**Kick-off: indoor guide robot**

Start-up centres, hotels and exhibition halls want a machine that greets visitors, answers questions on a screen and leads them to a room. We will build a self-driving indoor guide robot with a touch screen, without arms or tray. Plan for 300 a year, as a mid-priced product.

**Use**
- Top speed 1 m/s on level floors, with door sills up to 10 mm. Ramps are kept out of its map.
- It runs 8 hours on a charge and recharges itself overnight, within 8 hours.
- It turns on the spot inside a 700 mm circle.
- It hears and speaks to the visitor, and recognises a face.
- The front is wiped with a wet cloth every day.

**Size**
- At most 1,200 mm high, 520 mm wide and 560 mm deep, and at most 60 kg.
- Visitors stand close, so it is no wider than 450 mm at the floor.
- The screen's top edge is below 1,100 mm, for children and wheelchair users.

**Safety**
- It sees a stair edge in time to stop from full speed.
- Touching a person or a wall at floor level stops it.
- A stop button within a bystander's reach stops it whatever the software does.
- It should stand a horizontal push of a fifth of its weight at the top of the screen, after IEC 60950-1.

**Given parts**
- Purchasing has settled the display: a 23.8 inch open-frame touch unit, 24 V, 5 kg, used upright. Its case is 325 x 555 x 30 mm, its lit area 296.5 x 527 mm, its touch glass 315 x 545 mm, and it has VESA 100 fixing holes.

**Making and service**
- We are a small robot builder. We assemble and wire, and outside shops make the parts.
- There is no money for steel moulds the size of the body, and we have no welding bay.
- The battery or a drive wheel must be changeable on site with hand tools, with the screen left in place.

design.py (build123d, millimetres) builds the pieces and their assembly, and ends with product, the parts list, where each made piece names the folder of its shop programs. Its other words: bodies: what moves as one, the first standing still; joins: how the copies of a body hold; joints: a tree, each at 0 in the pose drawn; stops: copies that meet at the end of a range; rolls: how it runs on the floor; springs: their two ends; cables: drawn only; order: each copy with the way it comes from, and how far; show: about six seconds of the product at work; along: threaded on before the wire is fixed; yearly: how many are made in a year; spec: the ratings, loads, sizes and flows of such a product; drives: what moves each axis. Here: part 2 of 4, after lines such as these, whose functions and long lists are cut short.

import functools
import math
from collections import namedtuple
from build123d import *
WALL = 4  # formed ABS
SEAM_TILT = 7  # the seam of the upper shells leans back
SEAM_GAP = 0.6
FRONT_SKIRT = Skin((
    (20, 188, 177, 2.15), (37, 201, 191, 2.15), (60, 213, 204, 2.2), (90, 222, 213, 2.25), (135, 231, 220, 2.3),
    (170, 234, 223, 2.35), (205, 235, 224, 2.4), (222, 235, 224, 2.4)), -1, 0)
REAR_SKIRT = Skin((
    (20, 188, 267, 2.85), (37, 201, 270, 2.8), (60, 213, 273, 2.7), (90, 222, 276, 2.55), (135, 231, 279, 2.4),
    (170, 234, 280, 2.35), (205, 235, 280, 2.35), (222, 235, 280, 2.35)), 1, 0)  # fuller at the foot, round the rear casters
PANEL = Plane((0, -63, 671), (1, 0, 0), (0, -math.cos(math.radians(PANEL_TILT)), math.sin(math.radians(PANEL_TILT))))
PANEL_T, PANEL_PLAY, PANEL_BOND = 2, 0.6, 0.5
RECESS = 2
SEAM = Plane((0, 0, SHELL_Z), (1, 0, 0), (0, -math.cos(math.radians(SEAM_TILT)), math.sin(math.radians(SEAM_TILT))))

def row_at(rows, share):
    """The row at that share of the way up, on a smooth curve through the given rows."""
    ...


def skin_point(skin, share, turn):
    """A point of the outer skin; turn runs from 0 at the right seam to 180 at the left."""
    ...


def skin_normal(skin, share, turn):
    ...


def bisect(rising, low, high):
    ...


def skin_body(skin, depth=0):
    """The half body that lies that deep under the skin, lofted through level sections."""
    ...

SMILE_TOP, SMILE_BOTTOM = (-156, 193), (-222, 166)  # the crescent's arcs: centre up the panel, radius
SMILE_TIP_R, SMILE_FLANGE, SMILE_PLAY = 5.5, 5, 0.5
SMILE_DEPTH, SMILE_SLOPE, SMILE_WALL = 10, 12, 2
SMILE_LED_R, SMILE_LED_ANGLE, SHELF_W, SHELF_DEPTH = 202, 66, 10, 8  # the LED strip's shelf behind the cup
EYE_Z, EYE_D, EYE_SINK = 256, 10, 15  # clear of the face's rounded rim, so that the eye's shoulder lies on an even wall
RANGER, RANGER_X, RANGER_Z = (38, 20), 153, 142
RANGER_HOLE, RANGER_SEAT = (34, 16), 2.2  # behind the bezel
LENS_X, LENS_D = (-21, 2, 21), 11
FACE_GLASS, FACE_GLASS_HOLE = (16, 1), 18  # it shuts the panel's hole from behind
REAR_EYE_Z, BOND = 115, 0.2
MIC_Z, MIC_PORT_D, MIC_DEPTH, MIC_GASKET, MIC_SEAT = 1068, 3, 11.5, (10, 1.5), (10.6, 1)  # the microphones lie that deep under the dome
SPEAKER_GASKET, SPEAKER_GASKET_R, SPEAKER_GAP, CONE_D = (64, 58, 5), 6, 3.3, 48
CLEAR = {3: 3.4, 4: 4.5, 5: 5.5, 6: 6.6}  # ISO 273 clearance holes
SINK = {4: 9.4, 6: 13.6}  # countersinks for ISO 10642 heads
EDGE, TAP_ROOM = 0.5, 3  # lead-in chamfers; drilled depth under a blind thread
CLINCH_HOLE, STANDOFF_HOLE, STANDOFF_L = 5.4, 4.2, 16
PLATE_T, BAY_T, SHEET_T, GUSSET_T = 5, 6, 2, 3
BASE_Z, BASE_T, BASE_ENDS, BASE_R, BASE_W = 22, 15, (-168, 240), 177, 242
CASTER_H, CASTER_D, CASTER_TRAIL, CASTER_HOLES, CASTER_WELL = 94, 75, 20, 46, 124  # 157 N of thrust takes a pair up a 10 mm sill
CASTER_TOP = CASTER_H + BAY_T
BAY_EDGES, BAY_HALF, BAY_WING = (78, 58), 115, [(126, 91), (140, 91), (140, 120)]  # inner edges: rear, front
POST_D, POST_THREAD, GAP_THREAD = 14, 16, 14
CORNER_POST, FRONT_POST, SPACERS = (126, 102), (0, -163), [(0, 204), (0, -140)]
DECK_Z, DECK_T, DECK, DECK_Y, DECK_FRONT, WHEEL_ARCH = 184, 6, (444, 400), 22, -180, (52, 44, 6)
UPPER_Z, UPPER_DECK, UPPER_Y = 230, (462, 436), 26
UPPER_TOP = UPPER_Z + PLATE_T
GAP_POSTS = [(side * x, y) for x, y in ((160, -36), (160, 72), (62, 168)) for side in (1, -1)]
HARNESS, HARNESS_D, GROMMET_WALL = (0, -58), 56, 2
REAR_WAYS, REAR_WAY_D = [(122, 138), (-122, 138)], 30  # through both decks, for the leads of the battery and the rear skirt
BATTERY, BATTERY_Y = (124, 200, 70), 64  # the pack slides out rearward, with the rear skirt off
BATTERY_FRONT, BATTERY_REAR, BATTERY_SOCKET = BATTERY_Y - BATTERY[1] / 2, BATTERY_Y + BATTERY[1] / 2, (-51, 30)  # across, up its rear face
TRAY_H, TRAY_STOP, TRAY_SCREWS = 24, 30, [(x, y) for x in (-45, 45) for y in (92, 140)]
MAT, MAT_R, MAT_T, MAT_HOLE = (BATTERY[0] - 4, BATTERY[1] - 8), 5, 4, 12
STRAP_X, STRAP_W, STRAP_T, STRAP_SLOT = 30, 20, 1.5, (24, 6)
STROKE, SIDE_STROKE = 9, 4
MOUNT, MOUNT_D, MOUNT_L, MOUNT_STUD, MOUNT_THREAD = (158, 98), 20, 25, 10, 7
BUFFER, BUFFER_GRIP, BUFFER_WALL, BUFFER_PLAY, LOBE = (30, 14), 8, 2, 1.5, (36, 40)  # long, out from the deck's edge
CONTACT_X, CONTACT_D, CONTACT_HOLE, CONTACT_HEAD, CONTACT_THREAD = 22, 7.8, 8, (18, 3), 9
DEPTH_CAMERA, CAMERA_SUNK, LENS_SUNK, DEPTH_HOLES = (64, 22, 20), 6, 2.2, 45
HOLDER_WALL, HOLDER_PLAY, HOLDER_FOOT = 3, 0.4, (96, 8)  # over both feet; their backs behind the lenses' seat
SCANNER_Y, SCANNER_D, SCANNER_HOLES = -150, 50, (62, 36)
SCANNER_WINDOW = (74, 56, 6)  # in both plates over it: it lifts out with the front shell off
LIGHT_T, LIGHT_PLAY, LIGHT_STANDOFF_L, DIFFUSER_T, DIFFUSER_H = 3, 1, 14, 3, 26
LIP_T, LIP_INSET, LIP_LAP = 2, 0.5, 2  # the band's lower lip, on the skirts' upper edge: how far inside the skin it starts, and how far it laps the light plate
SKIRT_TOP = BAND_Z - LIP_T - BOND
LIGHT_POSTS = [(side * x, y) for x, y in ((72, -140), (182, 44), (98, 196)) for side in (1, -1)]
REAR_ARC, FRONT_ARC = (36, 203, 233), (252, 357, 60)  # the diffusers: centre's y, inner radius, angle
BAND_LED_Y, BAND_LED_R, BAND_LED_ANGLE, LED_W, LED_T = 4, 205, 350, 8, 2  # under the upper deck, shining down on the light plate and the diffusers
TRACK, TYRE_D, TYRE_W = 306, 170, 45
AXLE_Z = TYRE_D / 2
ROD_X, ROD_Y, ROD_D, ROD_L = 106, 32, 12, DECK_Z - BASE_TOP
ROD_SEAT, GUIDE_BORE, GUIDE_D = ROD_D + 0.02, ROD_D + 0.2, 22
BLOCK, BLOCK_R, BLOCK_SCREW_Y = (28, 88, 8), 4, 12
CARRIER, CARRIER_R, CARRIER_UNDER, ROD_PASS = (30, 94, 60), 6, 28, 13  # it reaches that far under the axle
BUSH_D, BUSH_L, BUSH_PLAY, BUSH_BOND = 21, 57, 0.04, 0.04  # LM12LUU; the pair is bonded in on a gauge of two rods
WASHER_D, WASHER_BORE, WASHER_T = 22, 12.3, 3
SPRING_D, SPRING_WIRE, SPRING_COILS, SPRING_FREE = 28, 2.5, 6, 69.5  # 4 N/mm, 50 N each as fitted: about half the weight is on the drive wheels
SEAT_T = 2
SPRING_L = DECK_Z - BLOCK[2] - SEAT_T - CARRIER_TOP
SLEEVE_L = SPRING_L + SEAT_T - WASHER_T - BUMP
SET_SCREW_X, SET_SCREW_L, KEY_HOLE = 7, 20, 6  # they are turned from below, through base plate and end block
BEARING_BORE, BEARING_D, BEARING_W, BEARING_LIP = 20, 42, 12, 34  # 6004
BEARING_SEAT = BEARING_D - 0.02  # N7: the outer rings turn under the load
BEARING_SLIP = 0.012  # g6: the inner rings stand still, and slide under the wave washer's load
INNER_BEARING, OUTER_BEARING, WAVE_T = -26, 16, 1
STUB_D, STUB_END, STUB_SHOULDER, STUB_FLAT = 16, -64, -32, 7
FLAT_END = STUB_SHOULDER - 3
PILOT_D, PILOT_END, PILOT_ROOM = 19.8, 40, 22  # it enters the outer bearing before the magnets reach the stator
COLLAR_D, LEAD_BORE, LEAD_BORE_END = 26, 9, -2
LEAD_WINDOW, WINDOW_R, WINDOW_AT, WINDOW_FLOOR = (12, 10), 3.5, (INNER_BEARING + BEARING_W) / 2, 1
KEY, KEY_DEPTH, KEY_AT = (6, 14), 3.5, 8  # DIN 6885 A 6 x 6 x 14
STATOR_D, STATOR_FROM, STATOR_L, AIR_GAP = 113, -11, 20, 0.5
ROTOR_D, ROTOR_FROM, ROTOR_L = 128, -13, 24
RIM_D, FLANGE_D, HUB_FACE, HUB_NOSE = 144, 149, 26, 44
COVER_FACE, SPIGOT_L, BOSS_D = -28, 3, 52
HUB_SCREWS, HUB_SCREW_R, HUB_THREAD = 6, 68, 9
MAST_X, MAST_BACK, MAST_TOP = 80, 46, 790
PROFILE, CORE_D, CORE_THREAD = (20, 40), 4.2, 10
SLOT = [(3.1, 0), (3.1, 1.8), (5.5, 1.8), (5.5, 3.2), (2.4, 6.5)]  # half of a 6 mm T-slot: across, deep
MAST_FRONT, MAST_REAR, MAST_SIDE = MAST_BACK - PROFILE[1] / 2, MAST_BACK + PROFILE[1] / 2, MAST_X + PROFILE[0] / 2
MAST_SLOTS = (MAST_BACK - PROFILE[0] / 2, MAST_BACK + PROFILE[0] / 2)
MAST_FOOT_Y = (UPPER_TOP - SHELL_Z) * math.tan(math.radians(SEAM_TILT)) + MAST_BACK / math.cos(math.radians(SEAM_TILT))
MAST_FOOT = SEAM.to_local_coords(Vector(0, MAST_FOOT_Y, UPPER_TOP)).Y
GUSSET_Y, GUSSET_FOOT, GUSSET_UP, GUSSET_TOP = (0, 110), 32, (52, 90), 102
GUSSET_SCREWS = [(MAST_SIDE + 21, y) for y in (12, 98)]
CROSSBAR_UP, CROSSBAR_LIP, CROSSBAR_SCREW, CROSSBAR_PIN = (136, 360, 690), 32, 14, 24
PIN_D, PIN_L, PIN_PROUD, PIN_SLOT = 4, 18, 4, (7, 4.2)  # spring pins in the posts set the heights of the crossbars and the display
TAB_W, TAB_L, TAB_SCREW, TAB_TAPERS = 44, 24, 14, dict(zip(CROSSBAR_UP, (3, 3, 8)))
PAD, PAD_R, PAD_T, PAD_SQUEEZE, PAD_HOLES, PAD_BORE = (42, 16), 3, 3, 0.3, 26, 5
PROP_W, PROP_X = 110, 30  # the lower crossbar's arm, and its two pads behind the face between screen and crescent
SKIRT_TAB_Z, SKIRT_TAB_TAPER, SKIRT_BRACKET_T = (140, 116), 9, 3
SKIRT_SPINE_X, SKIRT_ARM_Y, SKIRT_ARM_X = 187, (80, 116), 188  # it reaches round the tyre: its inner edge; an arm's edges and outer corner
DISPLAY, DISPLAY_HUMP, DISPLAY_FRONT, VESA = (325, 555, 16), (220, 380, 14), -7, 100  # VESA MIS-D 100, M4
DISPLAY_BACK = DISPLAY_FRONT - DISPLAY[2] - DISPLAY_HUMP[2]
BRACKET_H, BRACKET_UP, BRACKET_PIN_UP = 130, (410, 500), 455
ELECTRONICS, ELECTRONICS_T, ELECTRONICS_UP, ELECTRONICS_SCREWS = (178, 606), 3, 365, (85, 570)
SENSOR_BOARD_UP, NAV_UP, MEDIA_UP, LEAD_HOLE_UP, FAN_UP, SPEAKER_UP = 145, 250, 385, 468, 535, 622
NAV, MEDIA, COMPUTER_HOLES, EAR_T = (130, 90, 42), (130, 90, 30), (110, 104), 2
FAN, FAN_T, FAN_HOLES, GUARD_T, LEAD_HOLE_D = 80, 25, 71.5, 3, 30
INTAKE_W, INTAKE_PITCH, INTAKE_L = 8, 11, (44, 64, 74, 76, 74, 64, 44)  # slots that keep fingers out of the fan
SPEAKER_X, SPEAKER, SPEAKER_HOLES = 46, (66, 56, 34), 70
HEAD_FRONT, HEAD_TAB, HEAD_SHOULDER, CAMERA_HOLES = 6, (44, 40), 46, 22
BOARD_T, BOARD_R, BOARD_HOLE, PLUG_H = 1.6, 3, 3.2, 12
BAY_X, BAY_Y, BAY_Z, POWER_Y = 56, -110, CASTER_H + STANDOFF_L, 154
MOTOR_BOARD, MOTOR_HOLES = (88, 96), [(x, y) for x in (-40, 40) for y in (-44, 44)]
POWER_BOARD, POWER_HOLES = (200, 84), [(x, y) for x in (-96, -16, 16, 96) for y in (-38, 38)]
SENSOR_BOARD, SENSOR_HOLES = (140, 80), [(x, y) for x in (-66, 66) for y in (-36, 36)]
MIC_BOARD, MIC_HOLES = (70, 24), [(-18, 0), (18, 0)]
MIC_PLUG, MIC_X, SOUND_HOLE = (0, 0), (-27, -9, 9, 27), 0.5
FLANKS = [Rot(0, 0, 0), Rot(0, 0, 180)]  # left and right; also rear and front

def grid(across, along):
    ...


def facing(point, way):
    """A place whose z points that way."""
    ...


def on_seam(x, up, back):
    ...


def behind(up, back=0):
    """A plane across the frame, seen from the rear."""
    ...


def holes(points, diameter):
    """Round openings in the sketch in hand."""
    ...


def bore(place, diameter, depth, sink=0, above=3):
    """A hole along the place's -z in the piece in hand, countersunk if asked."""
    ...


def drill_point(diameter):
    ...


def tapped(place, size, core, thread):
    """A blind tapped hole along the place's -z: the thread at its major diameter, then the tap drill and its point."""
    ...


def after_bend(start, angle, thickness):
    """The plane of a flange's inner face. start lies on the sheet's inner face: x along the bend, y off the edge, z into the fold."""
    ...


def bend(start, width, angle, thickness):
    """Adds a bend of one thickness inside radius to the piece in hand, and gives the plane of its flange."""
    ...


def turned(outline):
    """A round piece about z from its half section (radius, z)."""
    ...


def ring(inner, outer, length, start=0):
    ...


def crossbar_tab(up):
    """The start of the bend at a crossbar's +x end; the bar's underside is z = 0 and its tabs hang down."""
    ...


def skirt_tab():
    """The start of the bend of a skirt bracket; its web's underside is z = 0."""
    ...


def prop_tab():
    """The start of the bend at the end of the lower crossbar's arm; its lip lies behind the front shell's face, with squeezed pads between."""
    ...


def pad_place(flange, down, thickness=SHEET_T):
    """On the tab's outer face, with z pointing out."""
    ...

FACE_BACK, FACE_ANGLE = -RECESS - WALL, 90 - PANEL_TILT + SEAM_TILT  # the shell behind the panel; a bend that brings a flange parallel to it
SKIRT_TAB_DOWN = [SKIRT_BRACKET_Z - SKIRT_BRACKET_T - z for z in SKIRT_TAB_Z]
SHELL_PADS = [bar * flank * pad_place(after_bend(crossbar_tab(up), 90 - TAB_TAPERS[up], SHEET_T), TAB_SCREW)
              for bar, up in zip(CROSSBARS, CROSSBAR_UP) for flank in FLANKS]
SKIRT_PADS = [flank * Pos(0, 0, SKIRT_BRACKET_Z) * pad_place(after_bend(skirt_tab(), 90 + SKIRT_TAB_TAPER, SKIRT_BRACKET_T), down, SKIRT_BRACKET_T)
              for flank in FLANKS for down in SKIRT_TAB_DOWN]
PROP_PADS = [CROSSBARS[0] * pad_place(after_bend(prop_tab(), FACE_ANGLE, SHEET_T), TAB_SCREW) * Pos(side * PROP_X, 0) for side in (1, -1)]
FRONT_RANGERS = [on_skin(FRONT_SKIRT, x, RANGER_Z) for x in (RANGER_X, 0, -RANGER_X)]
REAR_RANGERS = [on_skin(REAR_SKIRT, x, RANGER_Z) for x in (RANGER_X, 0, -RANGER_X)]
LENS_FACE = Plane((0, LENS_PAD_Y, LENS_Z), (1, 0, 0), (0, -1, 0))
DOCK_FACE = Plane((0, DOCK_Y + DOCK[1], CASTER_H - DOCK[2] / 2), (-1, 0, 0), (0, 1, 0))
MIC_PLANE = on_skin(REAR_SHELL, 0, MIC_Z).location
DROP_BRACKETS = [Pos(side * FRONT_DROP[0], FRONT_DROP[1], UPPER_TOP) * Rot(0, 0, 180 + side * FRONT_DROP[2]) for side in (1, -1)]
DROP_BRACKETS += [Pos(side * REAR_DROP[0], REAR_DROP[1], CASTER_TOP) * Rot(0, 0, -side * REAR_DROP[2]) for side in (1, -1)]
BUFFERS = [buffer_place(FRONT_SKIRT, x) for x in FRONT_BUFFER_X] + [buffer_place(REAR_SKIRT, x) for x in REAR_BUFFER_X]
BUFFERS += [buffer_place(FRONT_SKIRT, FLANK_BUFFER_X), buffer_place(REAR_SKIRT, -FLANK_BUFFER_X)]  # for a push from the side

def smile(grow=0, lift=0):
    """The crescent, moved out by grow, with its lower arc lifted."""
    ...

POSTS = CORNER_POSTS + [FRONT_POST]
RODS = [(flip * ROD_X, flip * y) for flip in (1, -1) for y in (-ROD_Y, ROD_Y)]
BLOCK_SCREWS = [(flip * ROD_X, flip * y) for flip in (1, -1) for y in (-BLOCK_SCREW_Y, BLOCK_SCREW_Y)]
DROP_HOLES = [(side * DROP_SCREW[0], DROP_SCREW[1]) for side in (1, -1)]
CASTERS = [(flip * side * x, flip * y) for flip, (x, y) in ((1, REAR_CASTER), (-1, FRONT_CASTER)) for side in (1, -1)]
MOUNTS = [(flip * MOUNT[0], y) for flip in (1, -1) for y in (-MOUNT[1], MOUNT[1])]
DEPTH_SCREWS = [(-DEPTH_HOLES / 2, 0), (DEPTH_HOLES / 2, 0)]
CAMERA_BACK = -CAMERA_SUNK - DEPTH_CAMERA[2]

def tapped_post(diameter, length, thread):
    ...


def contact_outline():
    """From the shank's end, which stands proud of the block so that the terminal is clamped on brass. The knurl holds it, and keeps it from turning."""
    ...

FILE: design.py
def make_dock_contact():
    outline = contact_outline()
    with BuildPart() as contact:
        add(turned([(0, outline[0][1]), *outline, (0, outline[-1][1])]))
        tapped(Pos(0, 0, outline[0][1]) * Rot(180, 0, 0), 4, 3.3, CONTACT_THREAD)
    return contact.part


def make_skirt_bracket():
    """Its two arms hang on the rubber mounts, and their tips are the skirt's side stops; its tab takes both skirts."""
    start, tip = skirt_tab(), CORNER_POST[0] + POST_D / 2 + SIDE_STROKE
    half = [(start.origin.X, TAB_W / 2), (SKIRT_ARM_X, SKIRT_ARM_Y[1]), (tip, SKIRT_ARM_Y[1]), (tip, SKIRT_ARM_Y[0]), (SKIRT_SPINE_X - 12, SKIRT_ARM_Y[0]),
            (SKIRT_SPINE_X, SKIRT_ARM_Y[0] - 20)]
    with BuildPart() as bracket:
        with BuildSketch() as web:
            Polygon(*half, *[(x, -y) for x, y in reversed(half)], align=None)
            fillet([corner for corner in web.vertices() if abs(corner.Y) > TAB_W], 4)
            holes(MOUNTS[:2], CLEAR[6])
        extrude(amount=SKIRT_BRACKET_T)
        with BuildSketch(bend(start, TAB_W, 90 + SKIRT_TAB_TAPER, SKIRT_BRACKET_T)) as tab:
            Rectangle(TAB_W, SKIRT_TAB_DOWN[1] + 10, align=(Align.CENTER, Align.MIN))
            fillet(tab.vertices().group_by(Axis.Y)[-1], 4)
            holes([(side * PAD_HOLES / 2, down) for side in (1, -1) for down in SKIRT_TAB_DOWN], CLINCH_HOLE)
        extrude(amount=-SKIRT_BRACKET_T)
    return bracket.part


def make_depth_holder():
    """A stirrup, bonded by its feet in the front skirt, so that the depth camera gives way with the bumper. The lenses' seat is z = 0."""
    inside, high = DEPTH_CAMERA[0] + 2 * HOLDER_PLAY, DEPTH_CAMERA[1]
    with BuildPart() as holder:
        with BuildSketch():
            RectangleRounded(inside + 2 * HOLDER_WALL, high, 1)
        extrude(amount=CAMERA_BACK - HOLDER_WALL)
        with BuildSketch():
            RectangleRounded(HOLDER_FOOT[0], high, 3)
        extrude(amount=-HOLDER_FOOT[1])
        with BuildSketch():
            Rectangle(inside, 2 * high)
        extrude(amount=CAMERA_BACK, mode=Mode.SUBTRACT)
        add(LENS_FACE.location.inverse() * skin_body(FRONT_SKIRT, WALL + BOND), mode=Mode.INTERSECT)
        for x, y in DEPTH_SCREWS:
            bore(Pos(x, y, CAMERA_BACK), CLEAR[3], HOLDER_WALL)
    return holder.part


def skirt_rim(skin, turns, inset, stroke=True):
    """Points that lie so far inside the skirt's upper edge, and further by the way that it can move there."""
    share, points = bisect(lambda s: row_at(skin.rows, s)[0] - SKIRT_TOP, 0, 1), []
    for turn in turns:
        out = skin_normal(skin, share, turn)
        moves = min(SIDE_STROKE * abs(out.X) + STROKE * abs(out.Y), STROKE) if stroke else 0
        points.append(tuple(skin_point(skin, share, turn) - out * (inset + moves))[:2])
    return points


def light_lip(skin):
    """Bonded on a skirt's upper edge. It slides over the light plate, roofs the gap that the stroke needs, and is lit with the band."""
    turns = range(0, 181, 10)
    with BuildPart() as lip:
        with BuildSketch():
            with BuildLine():
                outer = Spline(*skirt_rim(skin, turns, LIP_INSET, stroke=False))
                inner = Spline(*skirt_rim(skin, turns, WALL + LIGHT_PLAY + LIP_LAP))
                for end in (0, 1):
                    Line(outer @ end, inner @ end)
            make_face()
            split(bisect_by=Plane((0, skin.side * SEAM_GAP, 0), z_dir=(0, skin.side, 0)), keep=Keep.TOP)
        extrude(amount=LIP_T, dir=(0, 0, 1))
    return lip.part


def make_front_light_lip():
    return light_lip(FRONT_SKIRT)


def make_rear_light_lip():
    return light_lip(REAR_SKIRT)


def make_light_plate():
    """The lit floor of the scanner gap. It leaves the skirt its stroke."""
    with BuildPart() as plate:
        with BuildSketch():
            with BuildLine():
                Spline(*skirt_rim(REAR_SKIRT, range(6, 180, 12), WALL + LIGHT_PLAY), *skirt_rim(FRONT_SKIRT, range(174, 0, -12), WALL + LIGHT_PLAY), periodic=True)
            make_face()
            with Locations((0, SCANNER_Y)):
                RectangleRounded(*SCANNER_WINDOW, mode=Mode.SUBTRACT)
            holes([HARNESS], HARNESS_D + 14)
            holes(REAR_WAYS, REAR_WAY_D + 8)
            holes(GAP_POSTS, POST_D + 3)
            holes(LIGHT_POSTS, CLEAR[3])
        extrude(amount=LIGHT_T)
    return plate.part


def diffuser(arc):
    """A strip bent hot about the origin, its middle toward +y."""
    with BuildPart() as strip:
        with BuildSketch(Plane.XZ.rotated((0, 0, 90 - arc[2] / 2))):
            with Locations((arc[1], 0)):
                Rectangle(DIFFUSER_T, DIFFUSER_H, align=Align.MIN)
        revolve(axis=Axis.Z, revolution_arc=arc[2])
    return strip.part


def make_front_diffuser():
    return diffuser(FRONT_ARC)


def make_rear_diffuser():
    return diffuser(REAR_ARC)


# ---------------------------------------------------------------- drive
def make_end_block():
    with BuildPart() as block:
        with BuildSketch():
            RectangleRounded(BLOCK[0], BLOCK[1], BLOCK_R)
            holes([(0, -BLOCK_SCREW_Y), (0, BLOCK_SCREW_Y)], 5)
            holes([(-SET_SCREW_X, 0), (SET_SCREW_X, 0)], KEY_HOLE)
        extrude(amount=BLOCK[2])
        for y in (-ROD_Y, ROD_Y):
            bore(Pos(0, y, BLOCK[2]), ROD_SEAT, BLOCK[2], ROD_SEAT + 2 * EDGE)
    return block.part


def make_guide_rod():
    return tapped_post(ROD_D, ROD_L, POST_THREAD)


def make_wheel_carrier():
    """About the axle's bore, which runs along x. The ball bushings go in from below, against a shoulder."""
    under = Pos(0, 0, -CARRIER_UNDER) * Rot(180, 0, 0)
    with BuildPart() as carrier:
        with BuildSketch(Plane.XY.offset(-CARRIER_UNDER)):
            RectangleRounded(CARRIER[0], CARRIER[1], CARRIER_R)
            holes([(0, -ROD_Y), (0, ROD_Y)], ROD_PASS)
        extrude(amount=CARRIER[2])
        for y in (-ROD_Y, ROD_Y):
            bore(under * Pos(0, y), BUSH_D, BUSH_L, BUSH_D + 2 * EDGE)
        bore(facing((CARRIER[0] / 2, 0, 0), (1, 0, 0)), STUB_D, CARRIER[0], STUB_D + 2 * EDGE)
        for x in (-SET_SCREW_X, SET_SCREW_X):
            bore(under * Pos(x, 0), 8, CARRIER_UNDER)
    return carrier.part


def make_stop_washer():
    return ring(WASHER_BORE, WASHER_D, WASHER_T)


def guide_outline():
    outer, tip = GUIDE_D / 2, SEAT_T - SLEEVE_L
    return [(outer - EDGE, tip), (outer, tip + EDGE), (outer, 0), (SPRING_D / 2, 0), (SPRING_D / 2, SEAT_T)]


def make_spring_guide():
    """The spring's upper seat is z = 0; the tube hangs inside the spring and ends the wheel's upward travel."""
    outline = guide_outline()
    return turned([(GUIDE_BORE / 2, outline[0][1]), *outline, (GUIDE_BORE / 2, SEAT_T)])


def make_spring():
    return ring(SPRING_D - 2 * SPRING_WIRE, SPRING_D, SPRING_L)


def axle_outline():
    """Radius and place along the axle, from the stub to the pilot."""
    stub, seat, collar = STUB_D / 2 - 0.01, (BEARING_BORE - BEARING_SLIP) / 2, COLLAR_D / 2
    shoulder, tip = INNER_BEARING + BEARING_W, OUTER_BEARING + BEARING_W
    return [(stub - 0.5, STUB_END), (stub, STUB_END + 0.5), (stub, STUB_SHOULDER), (seat - 0.5, STUB_SHOULDER), (seat, STUB_SHOULDER + 0.5),
            (seat, shoulder), (collar, shoulder), (collar, 0), (seat, 0), (seat, tip), (PILOT_D / 2, tip + 1), (PILOT_D / 2, PILOT_END - 1),
            (PILOT_D / 2 - 1, PILOT_END)]


def make_axle():
    """Along z; the flat, the leads' window and the keyseat all face +y."""
    outline = axle_outline()
    top = Plane((0, COLLAR_D / 2, 0), (0, 0, 1), (0, 1, 0))
    with BuildPart() as axle:
        add(turned([(0, STUB_END), *outline, (0, outline[-1][1])]))
        add(turned([(0, STUB_END), (LEAD_BORE / 2, STUB_END), (LEAD_BORE / 2, LEAD_BORE_END), (0, LEAD_BORE_END + drill_point(LEAD_BORE))]),
            mode=Mode.SUBTRACT)
        with BuildSketch(top):
            with Locations((STUB_END, 0)):
                Rectangle(FLAT_END - STUB_END, STUB_D, align=(Align.MIN, Align.CENTER))
        extrude(amount=STUB_FLAT - COLLAR_D / 2, mode=Mode.SUBTRACT)
        with BuildSketch(top):
            with Locations((WINDOW_AT, 0)):
                RectangleRounded(*LEAD_WINDOW, WINDOW_R)
        extrude(amount=WINDOW_FLOOR - COLLAR_D / 2, mode=Mode.SUBTRACT)
        with BuildSketch(top):
            with Locations((KEY_AT, 0)):
                SlotOverall(KEY[1], KEY[0])
        extrude(amount=BEARING_BORE / 2 - KEY_DEPTH - COLLAR_D / 2, mode=Mode.SUBTRACT)
    return axle.part


HUB_HOLES = [Rot(0, 0, 360 * k / HUB_SCREWS) * Pos(HUB_SCREW_R, 0) for k in range(HUB_SCREWS)]


def hub_outside():
    """From the nose to the open end."""
    return [(19, HUB_NOSE), (37, HUB_FACE), (FLANGE_D / 2 - 1, HUB_FACE), (FLANGE_D / 2, HUB_FACE - 1), (FLANGE_D / 2, TYRE_W / 2),
            (RIM_D / 2, TYRE_W / 2), (RIM_D / 2, 0.5 - TYRE_W / 2), (RIM_D / 2 - 0.5, -TYRE_W / 2)]


def hub_inside():
    """From the open end: the rotor's seat and shoulder, the floor, the bearing's seat, its relief and the room for the axle's pilot."""
    rotor, seat, floor = ROTOR_D / 2 + 0.02, BEARING_SEAT / 2, OUTER_BEARING + BEARING_W
    return [(rotor + 0.5, -TYRE_W / 2), (rotor, 0.5 - TYRE_W / 2), (rotor, ROTOR_FROM + ROTOR_L), (rotor - 3, ROTOR_FROM + ROTOR_L),
            (rotor - 3, OUTER_BEARING), (seat + 0.5, OUTER_BEARING), (seat, OUTER_BEARING + 0.5), (seat, floor), (BEARING_LIP / 2, floor),
            (BEARING_LIP / 2, floor + EDGE), (PILOT_ROOM / 2, floor + EDGE), (PILOT_ROOM / 2, PILOT_END + 1)]


def make_hub():
    with BuildPart() as hub:
        add(turned([(0, HUB_NOSE), *hub_outside(), *hub_inside(), (0, hub_inside()[-1][1])]))
        for hole in HUB_HOLES:
            tapped(hole * Pos(0, 0, -TYRE_W / 2) * Rot(180, 0, 0), 4, 3.3, HUB_THREAD)
    return hub.part


def cover_outside():
    """From the bearing's boss over the spigot to the flange."""
    boss, spigot, top = BOSS_D / 2 - 0.02, ROTOR_D / 2, INNER_BEARING + BEARING_W
    return [(boss - 0.5, top), (boss, top - 0.5), (boss, SPIGOT_L - TYRE_W / 2), (spigot - 0.5, SPIGOT_L - TYRE_W / 2),
            (spigot, SPIGOT_L - 0.5 - TYRE_W / 2), (spigot, -TYRE_W / 2), (FLANGE_D / 2, -TYRE_W / 2), (FLANGE_D / 2, COVER_FACE + 1),
            (FLANGE_D / 2 - 1, COVER_FACE)]


def cover_inside():
    seat, top = BEARING_SEAT / 2, INNER_BEARING + BEARING_W
    return [(seat + 0.5, top), (seat, top - 0.5), (seat, INNER_BEARING), (BEARING_LIP / 2, INNER_BEARING), (BEARING_LIP / 2, COVER_FACE)]


def make_hub_cover():
    with BuildPart() as cover:
        add(turned([*cover_outside(), *reversed(cover_inside())]))
        for hole in HUB_HOLES:
            bore(hole * Pos(0, 0, COVER_FACE) * Rot(180, 0, 0), CLEAR[4], 10, SINK[4])
    return cover.part


# ---------------------------------------------------------------- frame
def profile_outline():
    """The 20 x 40 section with its six T-slots, anticlockwise."""
    half_x, half_y, points = PROFILE[0] / 2, PROFILE[1] / 2, []
    slot = [(-across, deep) for across, deep in SLOT] + SLOT[::-1]
    for turn, reach, length, middles in ((0, half_y, half_x, [0]), (90, half_x, half_y, [-half_x, half_x])) * 2:
        turn += 180 * (len(points) > 30)
        side = [(1 - length, 0), *[(middle + across, deep) for middle in middles for across, deep in slot], (length - 1, 0)]
        points += [Vector(along, deep - reach).rotate(Axis.Z, turn) for along, deep in side]
    return [(round(p.X, 2), round(p.Y, 2)) for p in points]


PROFILE_VOID = [(-8.2, -2.6), (-6, -2.6), (-2.3, -6.4), (2.3, -6.4), (6, -2.6), (8.2, -2.6)]
PROFILE_VOID += [(-x, -y) for x, y in PROFILE_VOID]
PROFILE_CORES = [(0, -PROFILE[0] / 2), (0, PROFILE[0] / 2)]
MAST_L = round(MAST_TOP - MAST_FOOT, 1)
CROSSBAR_PIN_UP = [up - SHEET_T - CROSSBAR_PIN for up in CROSSBAR_UP]
# The pins' holes in a post, with their depths: in the front slot for the crossbars, and right through for the display bracket.
PIN_HOLES = [(facing((0, -PROFILE[1] / 2, up - MAST_FOOT), (0, -1, 0)), PIN_L) for up in CROSSBAR_PIN_UP]
PIN_HOLES += [(facing((PROFILE[0] / 2, -PROFILE[0] / 2, BRACKET_PIN_UP - MAST_FOOT), (1, 0, 0)), PROFILE[0] + 2)]


def make_frame_post():
    with BuildPart() as post:
        with BuildSketch(Plane.XY.offset(MAST_L)):
            Polygon(*profile_outline(), align=None)
            Polygon(*PROFILE_VOID, align=None, mode=Mode.SUBTRACT)
            holes(PROFILE_CORES, CORE_D)
        extrude(amount=-MAST_L - PROFILE[1])
        split(bisect_by=Plane(Rot(SEAM_TILT, 0, 0)), keep=Keep.TOP)
        for core in PROFILE_CORES:
            bore(Pos(*core, MAST_L), 5, CORE_THREAD)
        for place, depth in PIN_HOLES:
            bore(place, PIN_D, depth)
    return post.part


def gusset():
    """The left one. Its origin is on the upper deck, under the post's outer face."""
    length, middle = GUSSET_Y[1] - GUSSET_Y[0], sum(GUSSET_Y) / 2
    with BuildPart() as piece:
        with BuildSketch() as foot:
            with Locations((2 * GUSSET_T, middle)):
                Rectangle(GUSSET_FOOT - 2 * GUSSET_T, length, align=(Align.MIN, Align.CENTER))
            fillet(foot.vertices().group_by(Axis.X)[-1], 5)
            holes([(x - MAST_SIDE, y) for x, y in GUSSET_SCREWS], CLEAR[5])
        extrude(amount=GUSSET_T)
        web = bend(Plane((2 * GUSSET_T, middle, GUSSET_T), (0, 1, 0), (0, 0, 1)), length, 90, GUSSET_T)
        spot = lambda up, back: tuple(web.to_local_coords(on_seam(0, up, back) - Vector(0, 0, UPPER_TOP)))[:2]
        with BuildSketch(web) as plate:
            Polygon((-length / 2, 0), (length / 2, 0), (length / 2, 16), spot(GUSSET_TOP, MAST_REAR), spot(GUSSET_TOP, MAST_FRONT), (-length / 2, 16), align=None)
            fillet(plate.vertices().sort_by(Axis.Y)[2:], 5)
            holes([spot(up, back) for up in GUSSET_UP for back in MAST_SLOTS], CLEAR[5])
        extrude(amount=-GUSSET_T)
    return piece.part


def make_left_gusset():
    return gusset()


def make_right_gusset():
    with BuildPart() as piece:
        add(gusset())
        mirror(about=Plane.YZ, mode=Mode.REPLACE)
    return piece.part


def crossbar(up, prop=None):
    """A web in the seam's line, a lip for the posts, and a tab at each end that takes both shells; an arm reaches forward to the prop's bend."""
    start, back = crossbar_tab(up), MAST_FRONT - 2 * SHEET_T
    lip_l = 2 * round(start.origin.X - 20)
    with BuildPart() as bar:
        with BuildSketch():
            Rectangle(2 * start.origin.X, TAB_W)
            with Locations((-lip_l / 2 - 1.5, back), (lip_l / 2 + 1.5, back)):
                SlotOverall(8, 3, rotation=90, mode=Mode.SUBTRACT)
            if prop:
                Rectangle(PROP_W, -prop.origin.Y, align=(Align.CENTER, Align.MAX))
        extrude(amount=SHEET_T)
        if prop:
            with BuildSketch(bend(prop, PROP_W, FACE_ANGLE, SHEET_T)) as lip:
                Rectangle(PROP_W, TAB_L, align=(Align.CENTER, Align.MIN))
                fillet(lip.vertices().group_by(Axis.Y)[-1], 4)
            extrude(amount=-SHEET_T)
        with BuildSketch(bend(Plane((0, back, 0), (-1, 0, 0), (0, 0, -1)), lip_l, 90, SHEET_T)) as lip:
            Rectangle(lip_l, CROSSBAR_LIP, align=(Align.CENTER, Align.MIN))
            fillet(lip.vertices().group_by(Axis.Y)[-1], 4)
            holes([(-MAST_X, CROSSBAR_SCREW), (MAST_X, CROSSBAR_SCREW)], CLEAR[5])
            with Locations((-MAST_X, CROSSBAR_PIN), (MAST_X, CROSSBAR_PIN)):
                SlotOverall(*PIN_SLOT, mode=Mode.SUBTRACT)
        extrude(amount=-SHEET_T)
        for flank in FLANKS:
            with BuildSketch(bend(Plane(flank * start.location), TAB_W, 90 - TAB_TAPERS[up], SHEET_T)) as tab:
                Rectangle(TAB_W, TAB_L, align=(Align.CENTER, Align.MIN))
                fillet(tab.vertices().group_by(Axis.Y)[-1], 4)
                holes([(-PAD_HOLES / 2, TAB_SCREW), (PAD_HOLES / 2, TAB_SCREW)], CLINCH_HOLE)
            extrude(amount=-SHEET_T)
    return bar.part


def make_lower_crossbar():
    return crossbar(CROSSBAR_UP[0], prop_tab())


def make_middle_crossbar():
    return crossbar(CROSSBAR_UP[1])


def make_upper_crossbar():
    return crossbar(CROSSBAR_UP[2])


DISPLAY_MOUNT = PANEL.offset(DISPLAY_BACK)


def make_display_bracket():
    """Its face against the display is z = 0; two cheeks reach back to the posts' outer slots, and a notch in each slides on to a pin."""
    half = MAST_SIDE - SHEET_T
    with BuildPart() as bracket:
        with BuildSketch():
            Rectangle(2 * half, BRACKET_H)
            holes(grid(VESA, VESA), CLEAR[4])
            holes([(0, 0)], 70)
        extrude(amount=-SHEET_T)
        for side in (1, -1):
            cheek = bend(Plane((side * half, 0, -SHEET_T), (0, side, 0), (0, 0, -1)), BRACKET_H, 90, SHEET_T)
            spot = lambda up, back: tuple(cheek.to_local_coords(DISPLAY_MOUNT.to_local_coords(on_seam(0, up, back))))[:2]
            low, high = BRACKET_UP[0] - 16, BRACKET_UP[1] + 16
            corners = [(-side * BRACKET_H / 2, 0), (-side * BRACKET_H / 2, 16), spot(low, MAST_BACK + 4), spot(high, MAST_BACK + 4),
                       (side * BRACKET_H / 2, 16), (side * BRACKET_H / 2, 0)]
            with BuildSketch(cheek) as plate:
                Polygon(*corners[::-side], align=None)
                fillet(plate.vertices().sort_by(Axis.Y)[2:], 6)
                holes([spot(up, MAST_SLOTS[0]) for up in BRACKET_UP], CLEAR[5])
                SlotCenterPoint(spot(BRACKET_PIN_UP, MAST_BACK), spot(BRACKET_PIN_UP, MAST_SLOTS[0]), PIN_SLOT[1], mode=Mode.SUBTRACT)
            extrude(amount=-SHEET_T)
    return bracket.part


# On the electronics plate, seen from the rear: x, height up the seam.
COMPUTER_SCREWS = [(x, up + y) for up in (NAV_UP, MEDIA_UP) for x, y in grid(*COMPUTER_HOLES)]
FAN_SCREWS = [(x, FAN_UP + y) for x, y in grid(FAN_HOLES, FAN_HOLES)]
SPEAKER_SCREWS = [(x, SPEAKER_UP + y) for x, y in grid(2 * SPEAKER_X, SPEAKER_HOLES)]
SENSOR_STANDOFFS = [(x, SENSOR_BOARD_UP + y) for x, y in SENSOR_HOLES]
PLATE_SCREWS = [(side * MAST_X, up) for up in ELECTRONICS_SCREWS for side in (1, -1)]


def make_electronics_plate():
    with BuildPart() as plate:
        with BuildSketch():
            with Locations((0, ELECTRONICS_UP)):
                RectangleRounded(*ELECTRONICS, 8)
            for k, length in enumerate(INTAKE_L, -(len(INTAKE_L) // 2)):
                with Locations((0, FAN_UP + k * INTAKE_PITCH)):
                    SlotOverall(length, INTAKE_W, mode=Mode.SUBTRACT)
            holes([(0, LEAD_HOLE_UP)], LEAD_HOLE_D)
            holes(PLATE_SCREWS, CLEAR[5])
            holes(COMPUTER_SCREWS + FAN_SCREWS + SPEAKER_SCREWS, CLINCH_HOLE)
            holes(SENSOR_STANDOFFS, STANDOFF_HOLE)
        extrude(amount=ELECTRONICS_T)
    return plate.part


HEAD_BEND = Plane((0, -HEAD_FRONT, 0), (1, 0, 0), (0, 0, -1))
HEAD_SCREWS = [(side * MAST_X, back) for side in (1, -1) for back in MAST_SLOTS]


def make_head_bracket():
    """Ties the posts' tops together, and carries the face camera."""
    half = [(HEAD_TAB[0] / 2, -HEAD_FRONT), (HEAD_TAB[0] / 2, 0), (HEAD_SHOULDER, 0), (MAST_SIDE, MAST_FRONT), (MAST_SIDE, MAST_REAR)]
    with BuildPart() as bracket:
        with BuildSketch() as top:
            Polygon(*half, *[(-x, y) for x, y in reversed(half)], align=None)
            fillet(top.vertices().sort_by(Axis.Y)[2:], 3)
            holes(HEAD_SCREWS, CLEAR[5])
        extrude(amount=SHEET_T)
        with BuildSketch(bend(HEAD_BEND, HEAD_TAB[0], FACE_ANGLE, SHEET_T)) as tab:
            Rectangle(*HEAD_TAB, align=(Align.CENTER, Align.MIN))
            fillet(tab.vertices().group_by(Axis.Y)[-1], 4)
            holes([(side * CAMERA_HOLES / 2, HEAD_TAB[1] / 2 + 4) for side in (1, -1)], CLEAR[3])
        extrude(amount=-SHEET_T)
    return bracket.part


# ---------------------------------------------------------------- boards
def bare_board(size, fixings):
    with BuildPart() as board:
        with BuildSketch():
            RectangleRounded(*size, BOARD_R)
            holes(fixings, BOARD_HOLE)
        extrude(amount=BOARD_T)
    return board.part


def make_motor_board():
    return bare_board(MOTOR_BOARD, MOTOR_HOLES)


def make_power_board():
    return bare_board(POWER_BOARD, POWER_HOLES)


def make_sensor_board():
    return bare_board(SENSOR_BOARD, SENSOR_HOLES)

def make_microphone_board():
    with BuildPart() as board:
        add(bare_board(MIC_BOARD, MIC_HOLES))
        for x in MIC_X:
            bore(Pos(x, 0, BOARD_T), SOUND_HOLE, BOARD_T)
    return board.part


# ---------------------------------------------------------------- bought parts
UP = (Align.CENTER, Align.CENTER, Align.MIN)
DOWN = (Align.CENTER, Align.CENTER, Align.MAX)
BUTTON_HEAD = {3: (5.7, 1.65), 4: (7.6, 2.2), 5: (9.5, 2.75), 6: (10.5, 3.3)}  # ISO 7380


def with_socket(outline, size, top):
    with BuildPart() as screw:
        add(turned(outline))
        with BuildSketch(Plane.XY.offset(top)):
            RegularPolygon(0.32 * size, 6, major_radius=False)
        extrude(amount=-0.35 * size, mode=Mode.SUBTRACT)
    return screw.part


@functools.cache
def button_screw(size, length):
    across, high = BUTTON_HEAD[size]
    head = [(across / 2, 0), (across / 2, 0.15 * high), (0.43 * across, 0.55 * high), (0.42 * size, high), (0, high)]
    return with_socket([(0, -length), (0.4 * size, -length), (size / 2, 0.1 * size - length), (size / 2, 0), *head], size, high)


@functools.cache
def sunk_screw(size, length):
    head = [(size / 2, -0.62 * size), (1.12 * size, 0), (0, 0)]  # ISO 10642
    return with_socket([(0, -length), (0.4 * size, -length), (size / 2, 0.1 * size - length), *head], size, 0)


def make_set_screw():
    return with_socket([(0, -SET_SCREW_L), (3.4, -SET_SCREW_L), (4, 0.6 - SET_SCREW_L), (4, 0), (0, 0)], 6, 0)


def nut(thread, flats, high):
    with BuildPart() as piece:
        with BuildSketch():
            RegularPolygon(flats / 2, 6, major_radius=False)
            holes([(0, 0)], thread)
        extrude(amount=high)
    return piece.part


def make_clinch_nut():
    return turned([(2, -0.9), (CLINCH_HOLE / 2, -0.9), (CLINCH_HOLE / 2, 0), (3.95, 0), (3.95, 2), (2, 2)])


def make_slot_nut():
    """Under the lips of a T-slot whose face is z = 0; the slot runs along y."""
    half = [(2.9, -0.4), (2.9, -1.8), (5.1, -1.8), (5.1, -3.1), (3.2, -5.2)]
    with BuildPart() as piece:
        with BuildSketch(Plane.XZ):
            Polygon(*[(-x, z) for x, z in half], *reversed(half), align=None)
        extrude(amount=6, both=True)
        bore(Location(), 5, 6)
    return piece.part


def make_grommet(hole, sheet):
    inner, outer = hole / 2 - GROMMET_WALL, hole / 2
    return turned([(inner, -1.5), (outer + 3, -1.5), (outer + 3, 0), (outer, 0), (outer, sheet), (outer + 3, sheet),
                   (outer + 3, sheet + 1.5), (inner, sheet + 1.5)])


def make_tyre():
    """Solid, with three tread grooves and a ring of cushioning holes."""
    outer, half = TYRE_D / 2, TYRE_W / 2
    tread = [point for z in (-10, 0, 10) for point in ((outer, z - 1), (outer - 1.5, z - 1), (outer - 1.5, z + 1), (outer, z + 1))]
    with BuildPart() as tyre:
        with BuildSketch(Plane.XZ) as section:
            Polygon((RIM_D / 2, -half), (outer, -half), *tread, (outer, half), (RIM_D / 2, half), align=None)
            fillet([v for v in section.vertices() if v.X > outer - 1 and abs(v.Y) > half - 1], 5)
        revolve(axis=Axis.Z)
        with BuildSketch():
            with PolarLocations(FLANGE_D / 2 + 2.8, 24):
                Circle(2)
        extrude(amount=half, both=True, mode=Mode.SUBTRACT)
    return tyre.part


STATOR_TERMINALS, ENCODER_HEAD_R, WINDING_ENDS = 22, 29, 5


def make_stator():
    """Twenty-four wound teeth on a keyed spider."""
    nose = OUTER_BEARING - WAVE_T
    with BuildPart() as stator:
        with BuildSketch(Plane.XY.offset(STATOR_FROM)):
            Circle(STATOR_D / 2)
            with PolarLocations(STATOR_D / 2, 24):
                Rectangle(6, 2.5, mode=Mode.SUBTRACT)
            holes([(0, 0)], 72)
        extrude(amount=STATOR_L)
        add(ring(76, STATOR_D - 7, STATOR_L + 2 * WINDING_ENDS, STATOR_FROM - WINDING_ENDS))
        add(turned([(BEARING_BORE / 2 + 0.02, 0), (37, 0), (37, 6), (17, 6), (17, nose - 1), (COLLAR_D / 2, nose - 1),
                    (COLLAR_D / 2, nose), (BEARING_BORE / 2 + 0.02, nose)]))
        with Locations((0, 0, 0)):
            Box(KEY[0] + 0.04, BEARING_BORE / 2 + 2.7, OUTER_BEARING, align=(Align.CENTER, Align.MIN, Align.MIN), mode=Mode.SUBTRACT)
        with Locations((0, STATOR_TERMINALS, 0)):
            Box(14, 6, 10, align=(Align.CENTER, Align.MIN, Align.MAX))
    return stator.part


def make_rotor():
    """A steel ring with twenty magnets."""
    with BuildPart() as rotor:
        with BuildSketch(Plane.XY.offset(ROTOR_FROM)):
            Circle(ROTOR_D / 2)
            holes([(0, 0)], STATOR_D + 2 * AIR_GAP)
            with PolarLocations(STATOR_D / 2 + AIR_GAP, 20):
                Rectangle(6, 2, mode=Mode.SUBTRACT)
        extrude(amount=ROTOR_L)
    return rotor.part


def make_encoder_head():
    with BuildPart() as head:
        with Locations(Rot(0, 0, -32) * Pos(0, ENCODER_HEAD_R, 0)):
            Box(12, 10, 13.5, align=DOWN)
        with Locations(Rot(0, 0, -32) * Pos(0, ENCODER_HEAD_R, 0)):
            Box(8, 5, 15, align=DOWN)
    return head.part


LINER_WALL, LINER_L, WINDOW_LINER_L = 0.5, 50, 9


def make_window_liner():
    with BuildPart() as liner:
        with BuildSketch():
            RectangleRounded(*LEAD_WINDOW, WINDOW_R)
            offset(amount=-LINER_WALL, mode=Mode.SUBTRACT)
        extrude(amount=-WINDOW_LINER_L)
    return liner.part


def make_key():
    with BuildPart() as key:
        with BuildSketch():
            SlotOverall(KEY[1], KEY[0])
        extrude(amount=KEY[0])
    return key.part


CASTER_PLATE_T, CASTER_RACE, CASTER_W = 3, (40, 6), 22


def make_caster_top():
    """Its mounting face is z = 0."""
    with BuildPart() as top:
        with BuildSketch():
            RectangleRounded(CASTER_HOLES + 14, CASTER_HOLES + 14, 5)
            holes(grid(CASTER_HOLES, CASTER_HOLES), CLEAR[5])
        extrude(amount=-CASTER_PLATE_T)
        Cylinder(CASTER_RACE[0] / 2, CASTER_PLATE_T + CASTER_RACE[1], align=DOWN)
        Cylinder(5, CASTER_PLATE_T + CASTER_RACE[1] + 1, align=DOWN, mode=Mode.SUBTRACT)
    return top.part


def make_caster_fork():
    crown_z, pin_z = -CASTER_PLATE_T - CASTER_RACE[1] - 0.1, CASTER_D / 2 - CASTER_H
    with BuildPart() as fork:
        with BuildSketch(Plane.YZ) as leg:
            Polygon((-13, crown_z - 4), (CASTER_TRAIL - 6, pin_z - 8), (CASTER_TRAIL + 9, pin_z - 8), (13, crown_z - 4), align=None)
            fillet(leg.vertices().group_by(Axis.Y)[0], 5)
        extrude(amount=CASTER_W / 2 + 3, both=True)
        with Locations((0, 0, crown_z - 7)):
            Box(CASTER_W + 1, 2 * CASTER_D, CASTER_H, align=DOWN, mode=Mode.SUBTRACT)
        with Locations((0, 0, crown_z)):
            Cylinder(CASTER_RACE[0] / 2, 6, align=DOWN)
            Cylinder(4.95, CASTER_RACE[1], align=UP)
        with Locations(Pos(0, CASTER_TRAIL, pin_z) * Rot(0, 90, 0)):
            Cylinder(3.95, CASTER_W + 10)
    return fork.part


def make_caster_wheel():
    with BuildPart() as wheel:
        add(ring(8, CASTER_D, CASTER_W, -CASTER_W / 2))
        fillet(wheel.edges().filter_by(GeomType.CIRCLE).sort_by(SortBy.RADIUS)[-2:], 6)
    return wheel.part


def block(size, radius, ears=None, hole=0):
    """A unit's case standing on z = 0, with a foot for four screws if it has ears."""
    with BuildPart() as case:
        with BuildSketch():
            RectangleRounded(size[0], size[1], radius)
        extrude(amount=size[2])
        if ears:
            with BuildSketch():
                RectangleRounded(ears[0] + 2.2 * hole, ears[1] + 2.2 * hole, 3)
                holes(grid(*ears), hole)
            extrude(amount=EAR_T)
    return case.part


def make_skirt_mount():
    """A rubber bobbin. Its stud points up from z = 0, and its lower end is tapped."""
    return turned([(0, MOUNT_THREAD - MOUNT_L), (3, MOUNT_THREAD - MOUNT_L), (3, -MOUNT_L), (MOUNT_D / 2, -MOUNT_L), (MOUNT_D / 2, 0), (3, 0),
                   (3, MOUNT_STUD - 0.6), (2.4, MOUNT_STUD), (0, MOUNT_STUD)])


def make_buffer():
    """It clips over the deck's edge, which is y = 0. Its hollow nose closes a contact after 1 mm, and is solid after 8."""
    with BuildPart() as buffer:
        with BuildSketch(Plane.YZ):
            with Locations((-BUFFER_GRIP, -BUFFER_WALL)):
                RectangleRounded(BUFFER_GRIP + BUFFER[1], DECK_T + 2 * BUFFER_WALL, BUFFER_WALL - 0.5, align=Align.MIN)
            Rectangle(2 * BUFFER_GRIP, DECK_T, align=(Align.MAX, Align.MIN), mode=Mode.SUBTRACT)
            with Locations((BUFFER[1] - BUFFER_WALL, DECK_T / 2)):
                RectangleRounded(STROKE - 1, DECK_T, BUFFER_WALL, align=(Align.MAX, Align.CENTER), mode=Mode.SUBTRACT)
        extrude(amount=BUFFER[0] / 2, both=True)
    return buffer.part


MAT_Z = CASTER_TOP + SHEET_T
BATTERY_Z = MAT_Z + MAT_T


def make_battery_strap():
    """Lengthwise round pack, tray and caster plate; it closes on the pack's rear face."""
    top = BATTERY_Z + BATTERY[2]
    with BuildPart() as strap:
        with BuildSketch(Plane.YZ):
            hug = Polygon((BATTERY_REAR, CASTER_H), (BATTERY_REAR, top), (BATTERY_FRONT, top), (BATTERY_FRONT, BATTERY_Z),
                          (BATTERY_FRONT + SHEET_T, CASTER_TOP), (BAY_EDGES[0], CASTER_H), align=None)
            offset(amount=STRAP_T)
            add(hug, mode=Mode.SUBTRACT)
        extrude(amount=STRAP_W / 2, both=True)
    return strap.part


ANTENNA_THREAD = 6


def computer(size):
    """A fanless box with a finned lid; its ports face +x and its antenna socket -x."""
    with BuildPart() as case:
        add(block(size, 4, COMPUTER_HOLES, CLEAR[4]))
        with Locations((0, 0, size[2])):
            with GridLocations(8, 1, 14, 1):
                Box(4, size[1], 6, align=DOWN, mode=Mode.SUBTRACT)
        bore(antenna_socket(size), ANTENNA_THREAD, 6)
    return case.part


def antenna_socket(size):
    return facing((-size[0] / 2, 0, 16), (-1, 0, 0))


def make_antenna():
    return turned([(0, -5), (ANTENNA_THREAD / 2, -5), (ANTENNA_THREAD / 2, 0), (5, 0), (5, 22), (4, 24), (3.5, 84), (2, 86), (0, 86)])


def make_fan():
    with BuildPart() as fan:
        with BuildSketch():
            RectangleRounded(FAN, FAN, 4)
            holes([(0, 0)], FAN - 4)
            holes(grid(FAN_HOLES, FAN_HOLES), CLEAR[4])
            Rectangle(FAN - 2, 3)
        extrude(amount=2)
        with BuildSketch():
            RectangleRounded(FAN, FAN, 4)
            holes([(0, 0)], FAN - 4)
            holes(grid(FAN_HOLES, FAN_HOLES), CLEAR[4])
        extrude(amount=FAN_T)
        Cylinder(16, FAN_T - 2, align=UP)
        with Locations(*[Rot(0, 0, 360 * k / 7) * Pos(24, 0, FAN_T / 2) * Rot(40, 0, 0) for k in range(7)]):
            Box(22, 20, 1.2)
    return fan.part


def make_fan_guard():
    with BuildPart() as guard:
        with BuildSketch():
            RectangleRounded(FAN, FAN, 4)
            for outer in range(FAN // 2 - 2, 8, -7):
                Circle(outer, mode=Mode.SUBTRACT)
                Circle(outer - 5.5)
            Rectangle(FAN, 2)
            Rectangle(2, FAN)
            holes(grid(FAN_HOLES, FAN_HOLES), CLEAR[4])
        extrude(amount=GUARD_T)
    return guard.part


def make_speaker():
    with BuildPart() as speaker:
        add(block(SPEAKER, 6))
        with BuildSketch():
            SlotOverall(SPEAKER_HOLES + 12, 12, rotation=90)
            holes([(0, -SPEAKER_HOLES / 2), (0, SPEAKER_HOLES / 2)], CLEAR[4])
        extrude(amount=EAR_T)
        with Locations((0, 0, SPEAKER[2])):
            Cone(9, CONE_D / 2, 8, align=DOWN, mode=Mode.SUBTRACT)
    return speaker.part


def make_display():
    """Its front is z = 0."""
    with BuildPart() as display:
        with BuildSketch():
            RectangleRounded(DISPLAY[0], DISPLAY[1], 8)
        extrude(amount=-DISPLAY[2])
        with BuildSketch():
            RectangleRounded(DISPLAY_HUMP[0], DISPLAY_HUMP[1], 10)
        extrude(amount=DISPLAY_BACK - DISPLAY_FRONT)
        for x, y in grid(VESA, VESA):
            bore(Pos(x, y, DISPLAY_BACK - DISPLAY_FRONT) * Rot(180, 0, 0), 4, 9)
    return display.part


def make_crescent_tape():
    with BuildPart() as tape:
        with BuildSketch():
            add(smile(SMILE_FLANGE))
            add(smile(SMILE_PLAY), mode=Mode.SUBTRACT)
        extrude(amount=-PANEL_BOND)
    return tape.part


PANEL_Z = PANEL_BOND - RECESS
SCANNER_BASE, SCANNER_H = (50, 50, 9), 36


def make_scanner():
    """It scans 24 above its foot, in the middle of the gap."""
    with BuildPart() as scanner:
        add(block(SCANNER_BASE, 8, SCANNER_HOLES, CLEAR[3]))
        Cylinder(SCANNER_D / 2 - 1, SCANNER_H, align=UP)
        fillet(scanner.edges().sort_by(Axis.Z)[-1], 3)
    return scanner.part


RANGER_SUNK, RANGER_L, RANGER_PLAY, BARB = 0.7, 22, 0.2, (8, 0.6, 4)  # the barbs' width, catch and ramp
DEPTH_THREADS = [Pos(x, y, CAMERA_BACK) * Rot(180, 0, 0) for x, y in DEPTH_SCREWS]


def make_ranger():
    """Its bezel lies in the skirt's recess, and two barbs of its case spring out behind the wall."""
    flank, catch = RANGER_HOLE[1] / 2 - RANGER_PLAY, RANGER_SUNK - WALL - 0.3
    with BuildPart() as ranger:
        with BuildSketch():
            SlotOverall(*[size - 2 * RANGER_PLAY for size in RANGER])
        extrude(amount=RANGER_SUNK - RANGER_SEAT)
        fillet(ranger.faces().sort_by(Axis.Z)[-1].edges(), 0.8)
        with BuildSketch():
            SlotOverall(*[size - 2 * RANGER_PLAY for size in RANGER_HOLE])
        extrude(amount=-RANGER_L)
        with BuildSketch(Plane.YZ):
            Polygon((-flank, catch - BARB[2]), (flank, catch - BARB[2]), (RANGER_HOLE[1] / 2 + BARB[1], catch), (-RANGER_HOLE[1] / 2 - BARB[1], catch), align=None)
        extrude(amount=BARB[0] / 2, both=True)
    return ranger.part


def make_depth_camera():
    """The lenses' seat in the skirt is z = 0."""
    with BuildPart() as camera:
        with Locations((0, 0, -CAMERA_SUNK)):
            Box(*DEPTH_CAMERA, align=DOWN)
        with Locations(*[(x, 0, -LENS_SUNK) for x in LENS_X]):
            Cylinder(LENS_D / 2 - 1.5, CAMERA_SUNK, align=DOWN)
        for place in DEPTH_THREADS:
            bore(place, 3, 6)
    return camera.part


def make_docking_eye():
    """Its shoulder is bonded to the inner face of the wall."""
    nose, shoulder = EYE_D / 2 - 0.05, -WALL - BOND / 2
    return turned([(0, -2.8), (nose - 1, -2.8), (nose, -3), (nose, shoulder), (nose + 2, shoulder), (nose + 2, -22), (0, -22)])


FACE_CAMERA = (32, 30, 10)


def make_face_camera():
    with BuildPart() as camera:
        add(block(FACE_CAMERA, 3))
        Cylinder(7, FACE_CAMERA[2] + 10, align=UP)
        for side in (1, -1):
            bore(Pos(side * CAMERA_HOLES / 2, 0, 0) * Rot(180, 0, 0), 3, 6)
    return camera.part


def make_face_glass():
    with BuildPart() as glass:
        Cylinder(FACE_GLASS[0] / 2, FACE_GLASS[1], align=DOWN)
    return glass.part


def panel_unit(thread, bezel, length, mouth=0):
    """A switch or socket for a round hole: its bezel lies on z = 0 and its threaded barrel points to -z."""
    face = [(mouth / 2, 2), (mouth / 2, -10), (0, -10)] if mouth else [(bezel / 2 - 3, 2), (bezel / 2 - 3, 3), (0, 3)]
    return turned([(0, -length), (thread / 2 - 1.5, -length), (thread / 2 - 1.5, -14), (thread / 2, -14), (thread / 2, 0),
                   (bezel / 2, 0), (bezel / 2, 1), (bezel / 2 - 1, 2), *face])


STOP_THREAD, STOP_L, STOP_STROKE, SOCKET_THREAD, SOCKET_L = 22, 42, 4, 19, 30


def make_stop_head():
    return turned([(0, STOP_STROKE - 10), (6.9, STOP_STROKE - 10), (6.9, 2 + STOP_STROKE), (15, 2 + STOP_STROKE), (20, 10), (20, 16), (15, 19), (0, 21)])


def led_arc(radius, angle):
    """It is stuck on at z = 0, and shines toward -z."""
    with BuildPart() as strip:
        with BuildSketch(Plane.XZ.rotated((0, 0, -90 - angle / 2))):
            with Locations((radius, 0)):
                Rectangle(LED_W, LED_T, align=(Align.CENTER, Align.MAX))
        revolve(axis=Axis.Z, revolution_arc=angle)
    return strip.part


# ---------------------------------------------------------------- places of the copies
def spots(points, z, flipped=False):
    return [Pos(x, y, z) * Rot(180 * flipped, 0, 0) for x, y in points]


def both(*places):
    """On the left and the right, or at the rear and the front."""
    return [flank * place for flank in FLANKS for place in places]


def lifted(places, height, flipped=False):
    return [place * Pos(0, 0, height) * Rot(180 * flipped, 0, 0) for place in places]


WHEEL = Plane((TRACK / 2, 0, AXLE_Z), (0, -1, 0), (1, 0, 0)).location  # z along the axle, y down
ROD_FEET = spots(RODS, 0)
CASTER_AT = spots(CASTERS, CASTER_H)
MASTS = [Pos(side * MAST_X, MAST_FOOT_Y, UPPER_TOP) * Rot(-SEAM_TILT, 0, 0) for side in (1, -1)]
PLATE = behind(0, MAST_REAR).location
PLATE_FACE = PLATE * Pos(0, 0, ELECTRONICS_T)
HEAD = Pos(on_seam(0, MAST_FOOT + MAST_L, 0)) * Rot(-SEAM_TILT, 0, 0)
CAMERA = HEAD * pad_place(after_bend(HEAD_BEND, FACE_ANGLE, SHEET_T), HEAD_TAB[1] / 2 + 4)
MOTOR_BOARDS = spots([(BAY_X, BAY_Y), (-BAY_X, BAY_Y)], BAY_Z)
POWER_AT = Pos(0, POWER_Y, UPPER_Z + STANDOFF_L)  # under the hatch
SENSOR_AT = PLATE * Pos(0, SENSOR_BOARD_UP, STANDOFF_L)
MIC_AT = MIC_PLANE * Pos(0, 0, -MIC_DEPTH) * Rot(0, 180, 0)  # parts down, ports up
NAV_AT, MEDIA_AT, FAN_AT = (PLATE_FACE * Pos(0, up) for up in (NAV_UP, MEDIA_UP, FAN_UP))
SPEAKERS = [PLATE_FACE * Pos(side * SPEAKER_X, SPEAKER_UP) for side in (1, -1)]
CONTACTS = [DOCK_FACE.location * Pos(side * CONTACT_X, 0) for side in (1, -1)]
RANGERS = lifted([plane.location for plane in FRONT_RANGERS + REAR_RANGERS], -RANGER_SUNK)
PANEL_AT = PANEL.location * Pos(0, 0, PANEL_Z)
SMILE_AT = PANEL.offset(FACE_BACK - PANEL_BOND).location
SMILE_LED = SMILE_AT * Pos(0, SMILE_TOP[0], -SMILE_DEPTH - SMILE_WALL - SHELF_DEPTH) * Rot(0, 180, 0)
BAND_LED = Pos(0, BAND_LED_Y, UPPER_Z)
BUFFER_AT = lifted(BUFFERS, DECK_Z)
END_BUFFERS = (len(BUFFERS) - 2, len(BUFFERS) - 1)
THROUGH_BUFFERS = [k for k in range(len(BUFFERS)) if k not in END_BUFFERS]
PADS = SHELL_PADS + SKIRT_PADS + PROP_PADS


def in_slot(x, up, back, way):
    """On a post's face, with z pointing out of the slot and y along it."""
    return Plane(on_seam(x, up, back), SEAM.y_dir.cross(Vector(way)), way).location


GUSSET_SLOTS = [in_slot(side * MAST_SIDE, up, back, (side, 0, 0)) for side in (1, -1) for up in GUSSET_UP for back in MAST_SLOTS]
CROSSBAR_SLOTS = [in_slot(side * MAST_X, up - SHEET_T - CROSSBAR_SCREW, MAST_FRONT, SEAM.z_dir) for up in CROSSBAR_UP for side in (1, -1)]
BRACKET_SLOTS = [in_slot(side * MAST_SIDE, up, MAST_SLOTS[0], (side, 0, 0)) for side in (1, -1) for up in BRACKET_UP]
PLATE_SLOTS = [in_slot(x, up, MAST_REAR, -SEAM.z_dir) for x, up in PLATE_SCREWS]
PIN_SLOTS = [place for side in (1, -1) for place in (*[in_slot(side * MAST_X, up, MAST_FRONT, SEAM.z_dir) for up in CROSSBAR_PIN_UP],
                                                     in_slot(side * MAST_SIDE, BRACKET_PIN_UP, MAST_SLOTS[0], (side, 0, 0)))]

# Each screw's head; it is driven along its -z.
AT = {
    "Lower spacer screw": spots(SPACERS, BASE_Z, True),
    "Upper spacer screw": spots(SPACERS, CASTER_TOP),
    "Post screw": spots(POSTS, CASTER_H, True),
    "Lower rod screw": spots(RODS, BASE_Z, True),
    "Lower block screw": spots(BLOCK_SCREWS, BASE_Z, True),
    "Tray screw": spots(TRAY_SCREWS, MAT_Z),
    "Drop bracket screw": [bracket * place for bracket in DROP_BRACKETS for place in spots(DROP_HOLES, SHEET_T)],
    "Hub screw": both(*[WHEEL * hole * Pos(0, 0, COVER_FACE + 0.22) * Rot(180, 0, 0) for hole in HUB_HOLES]),
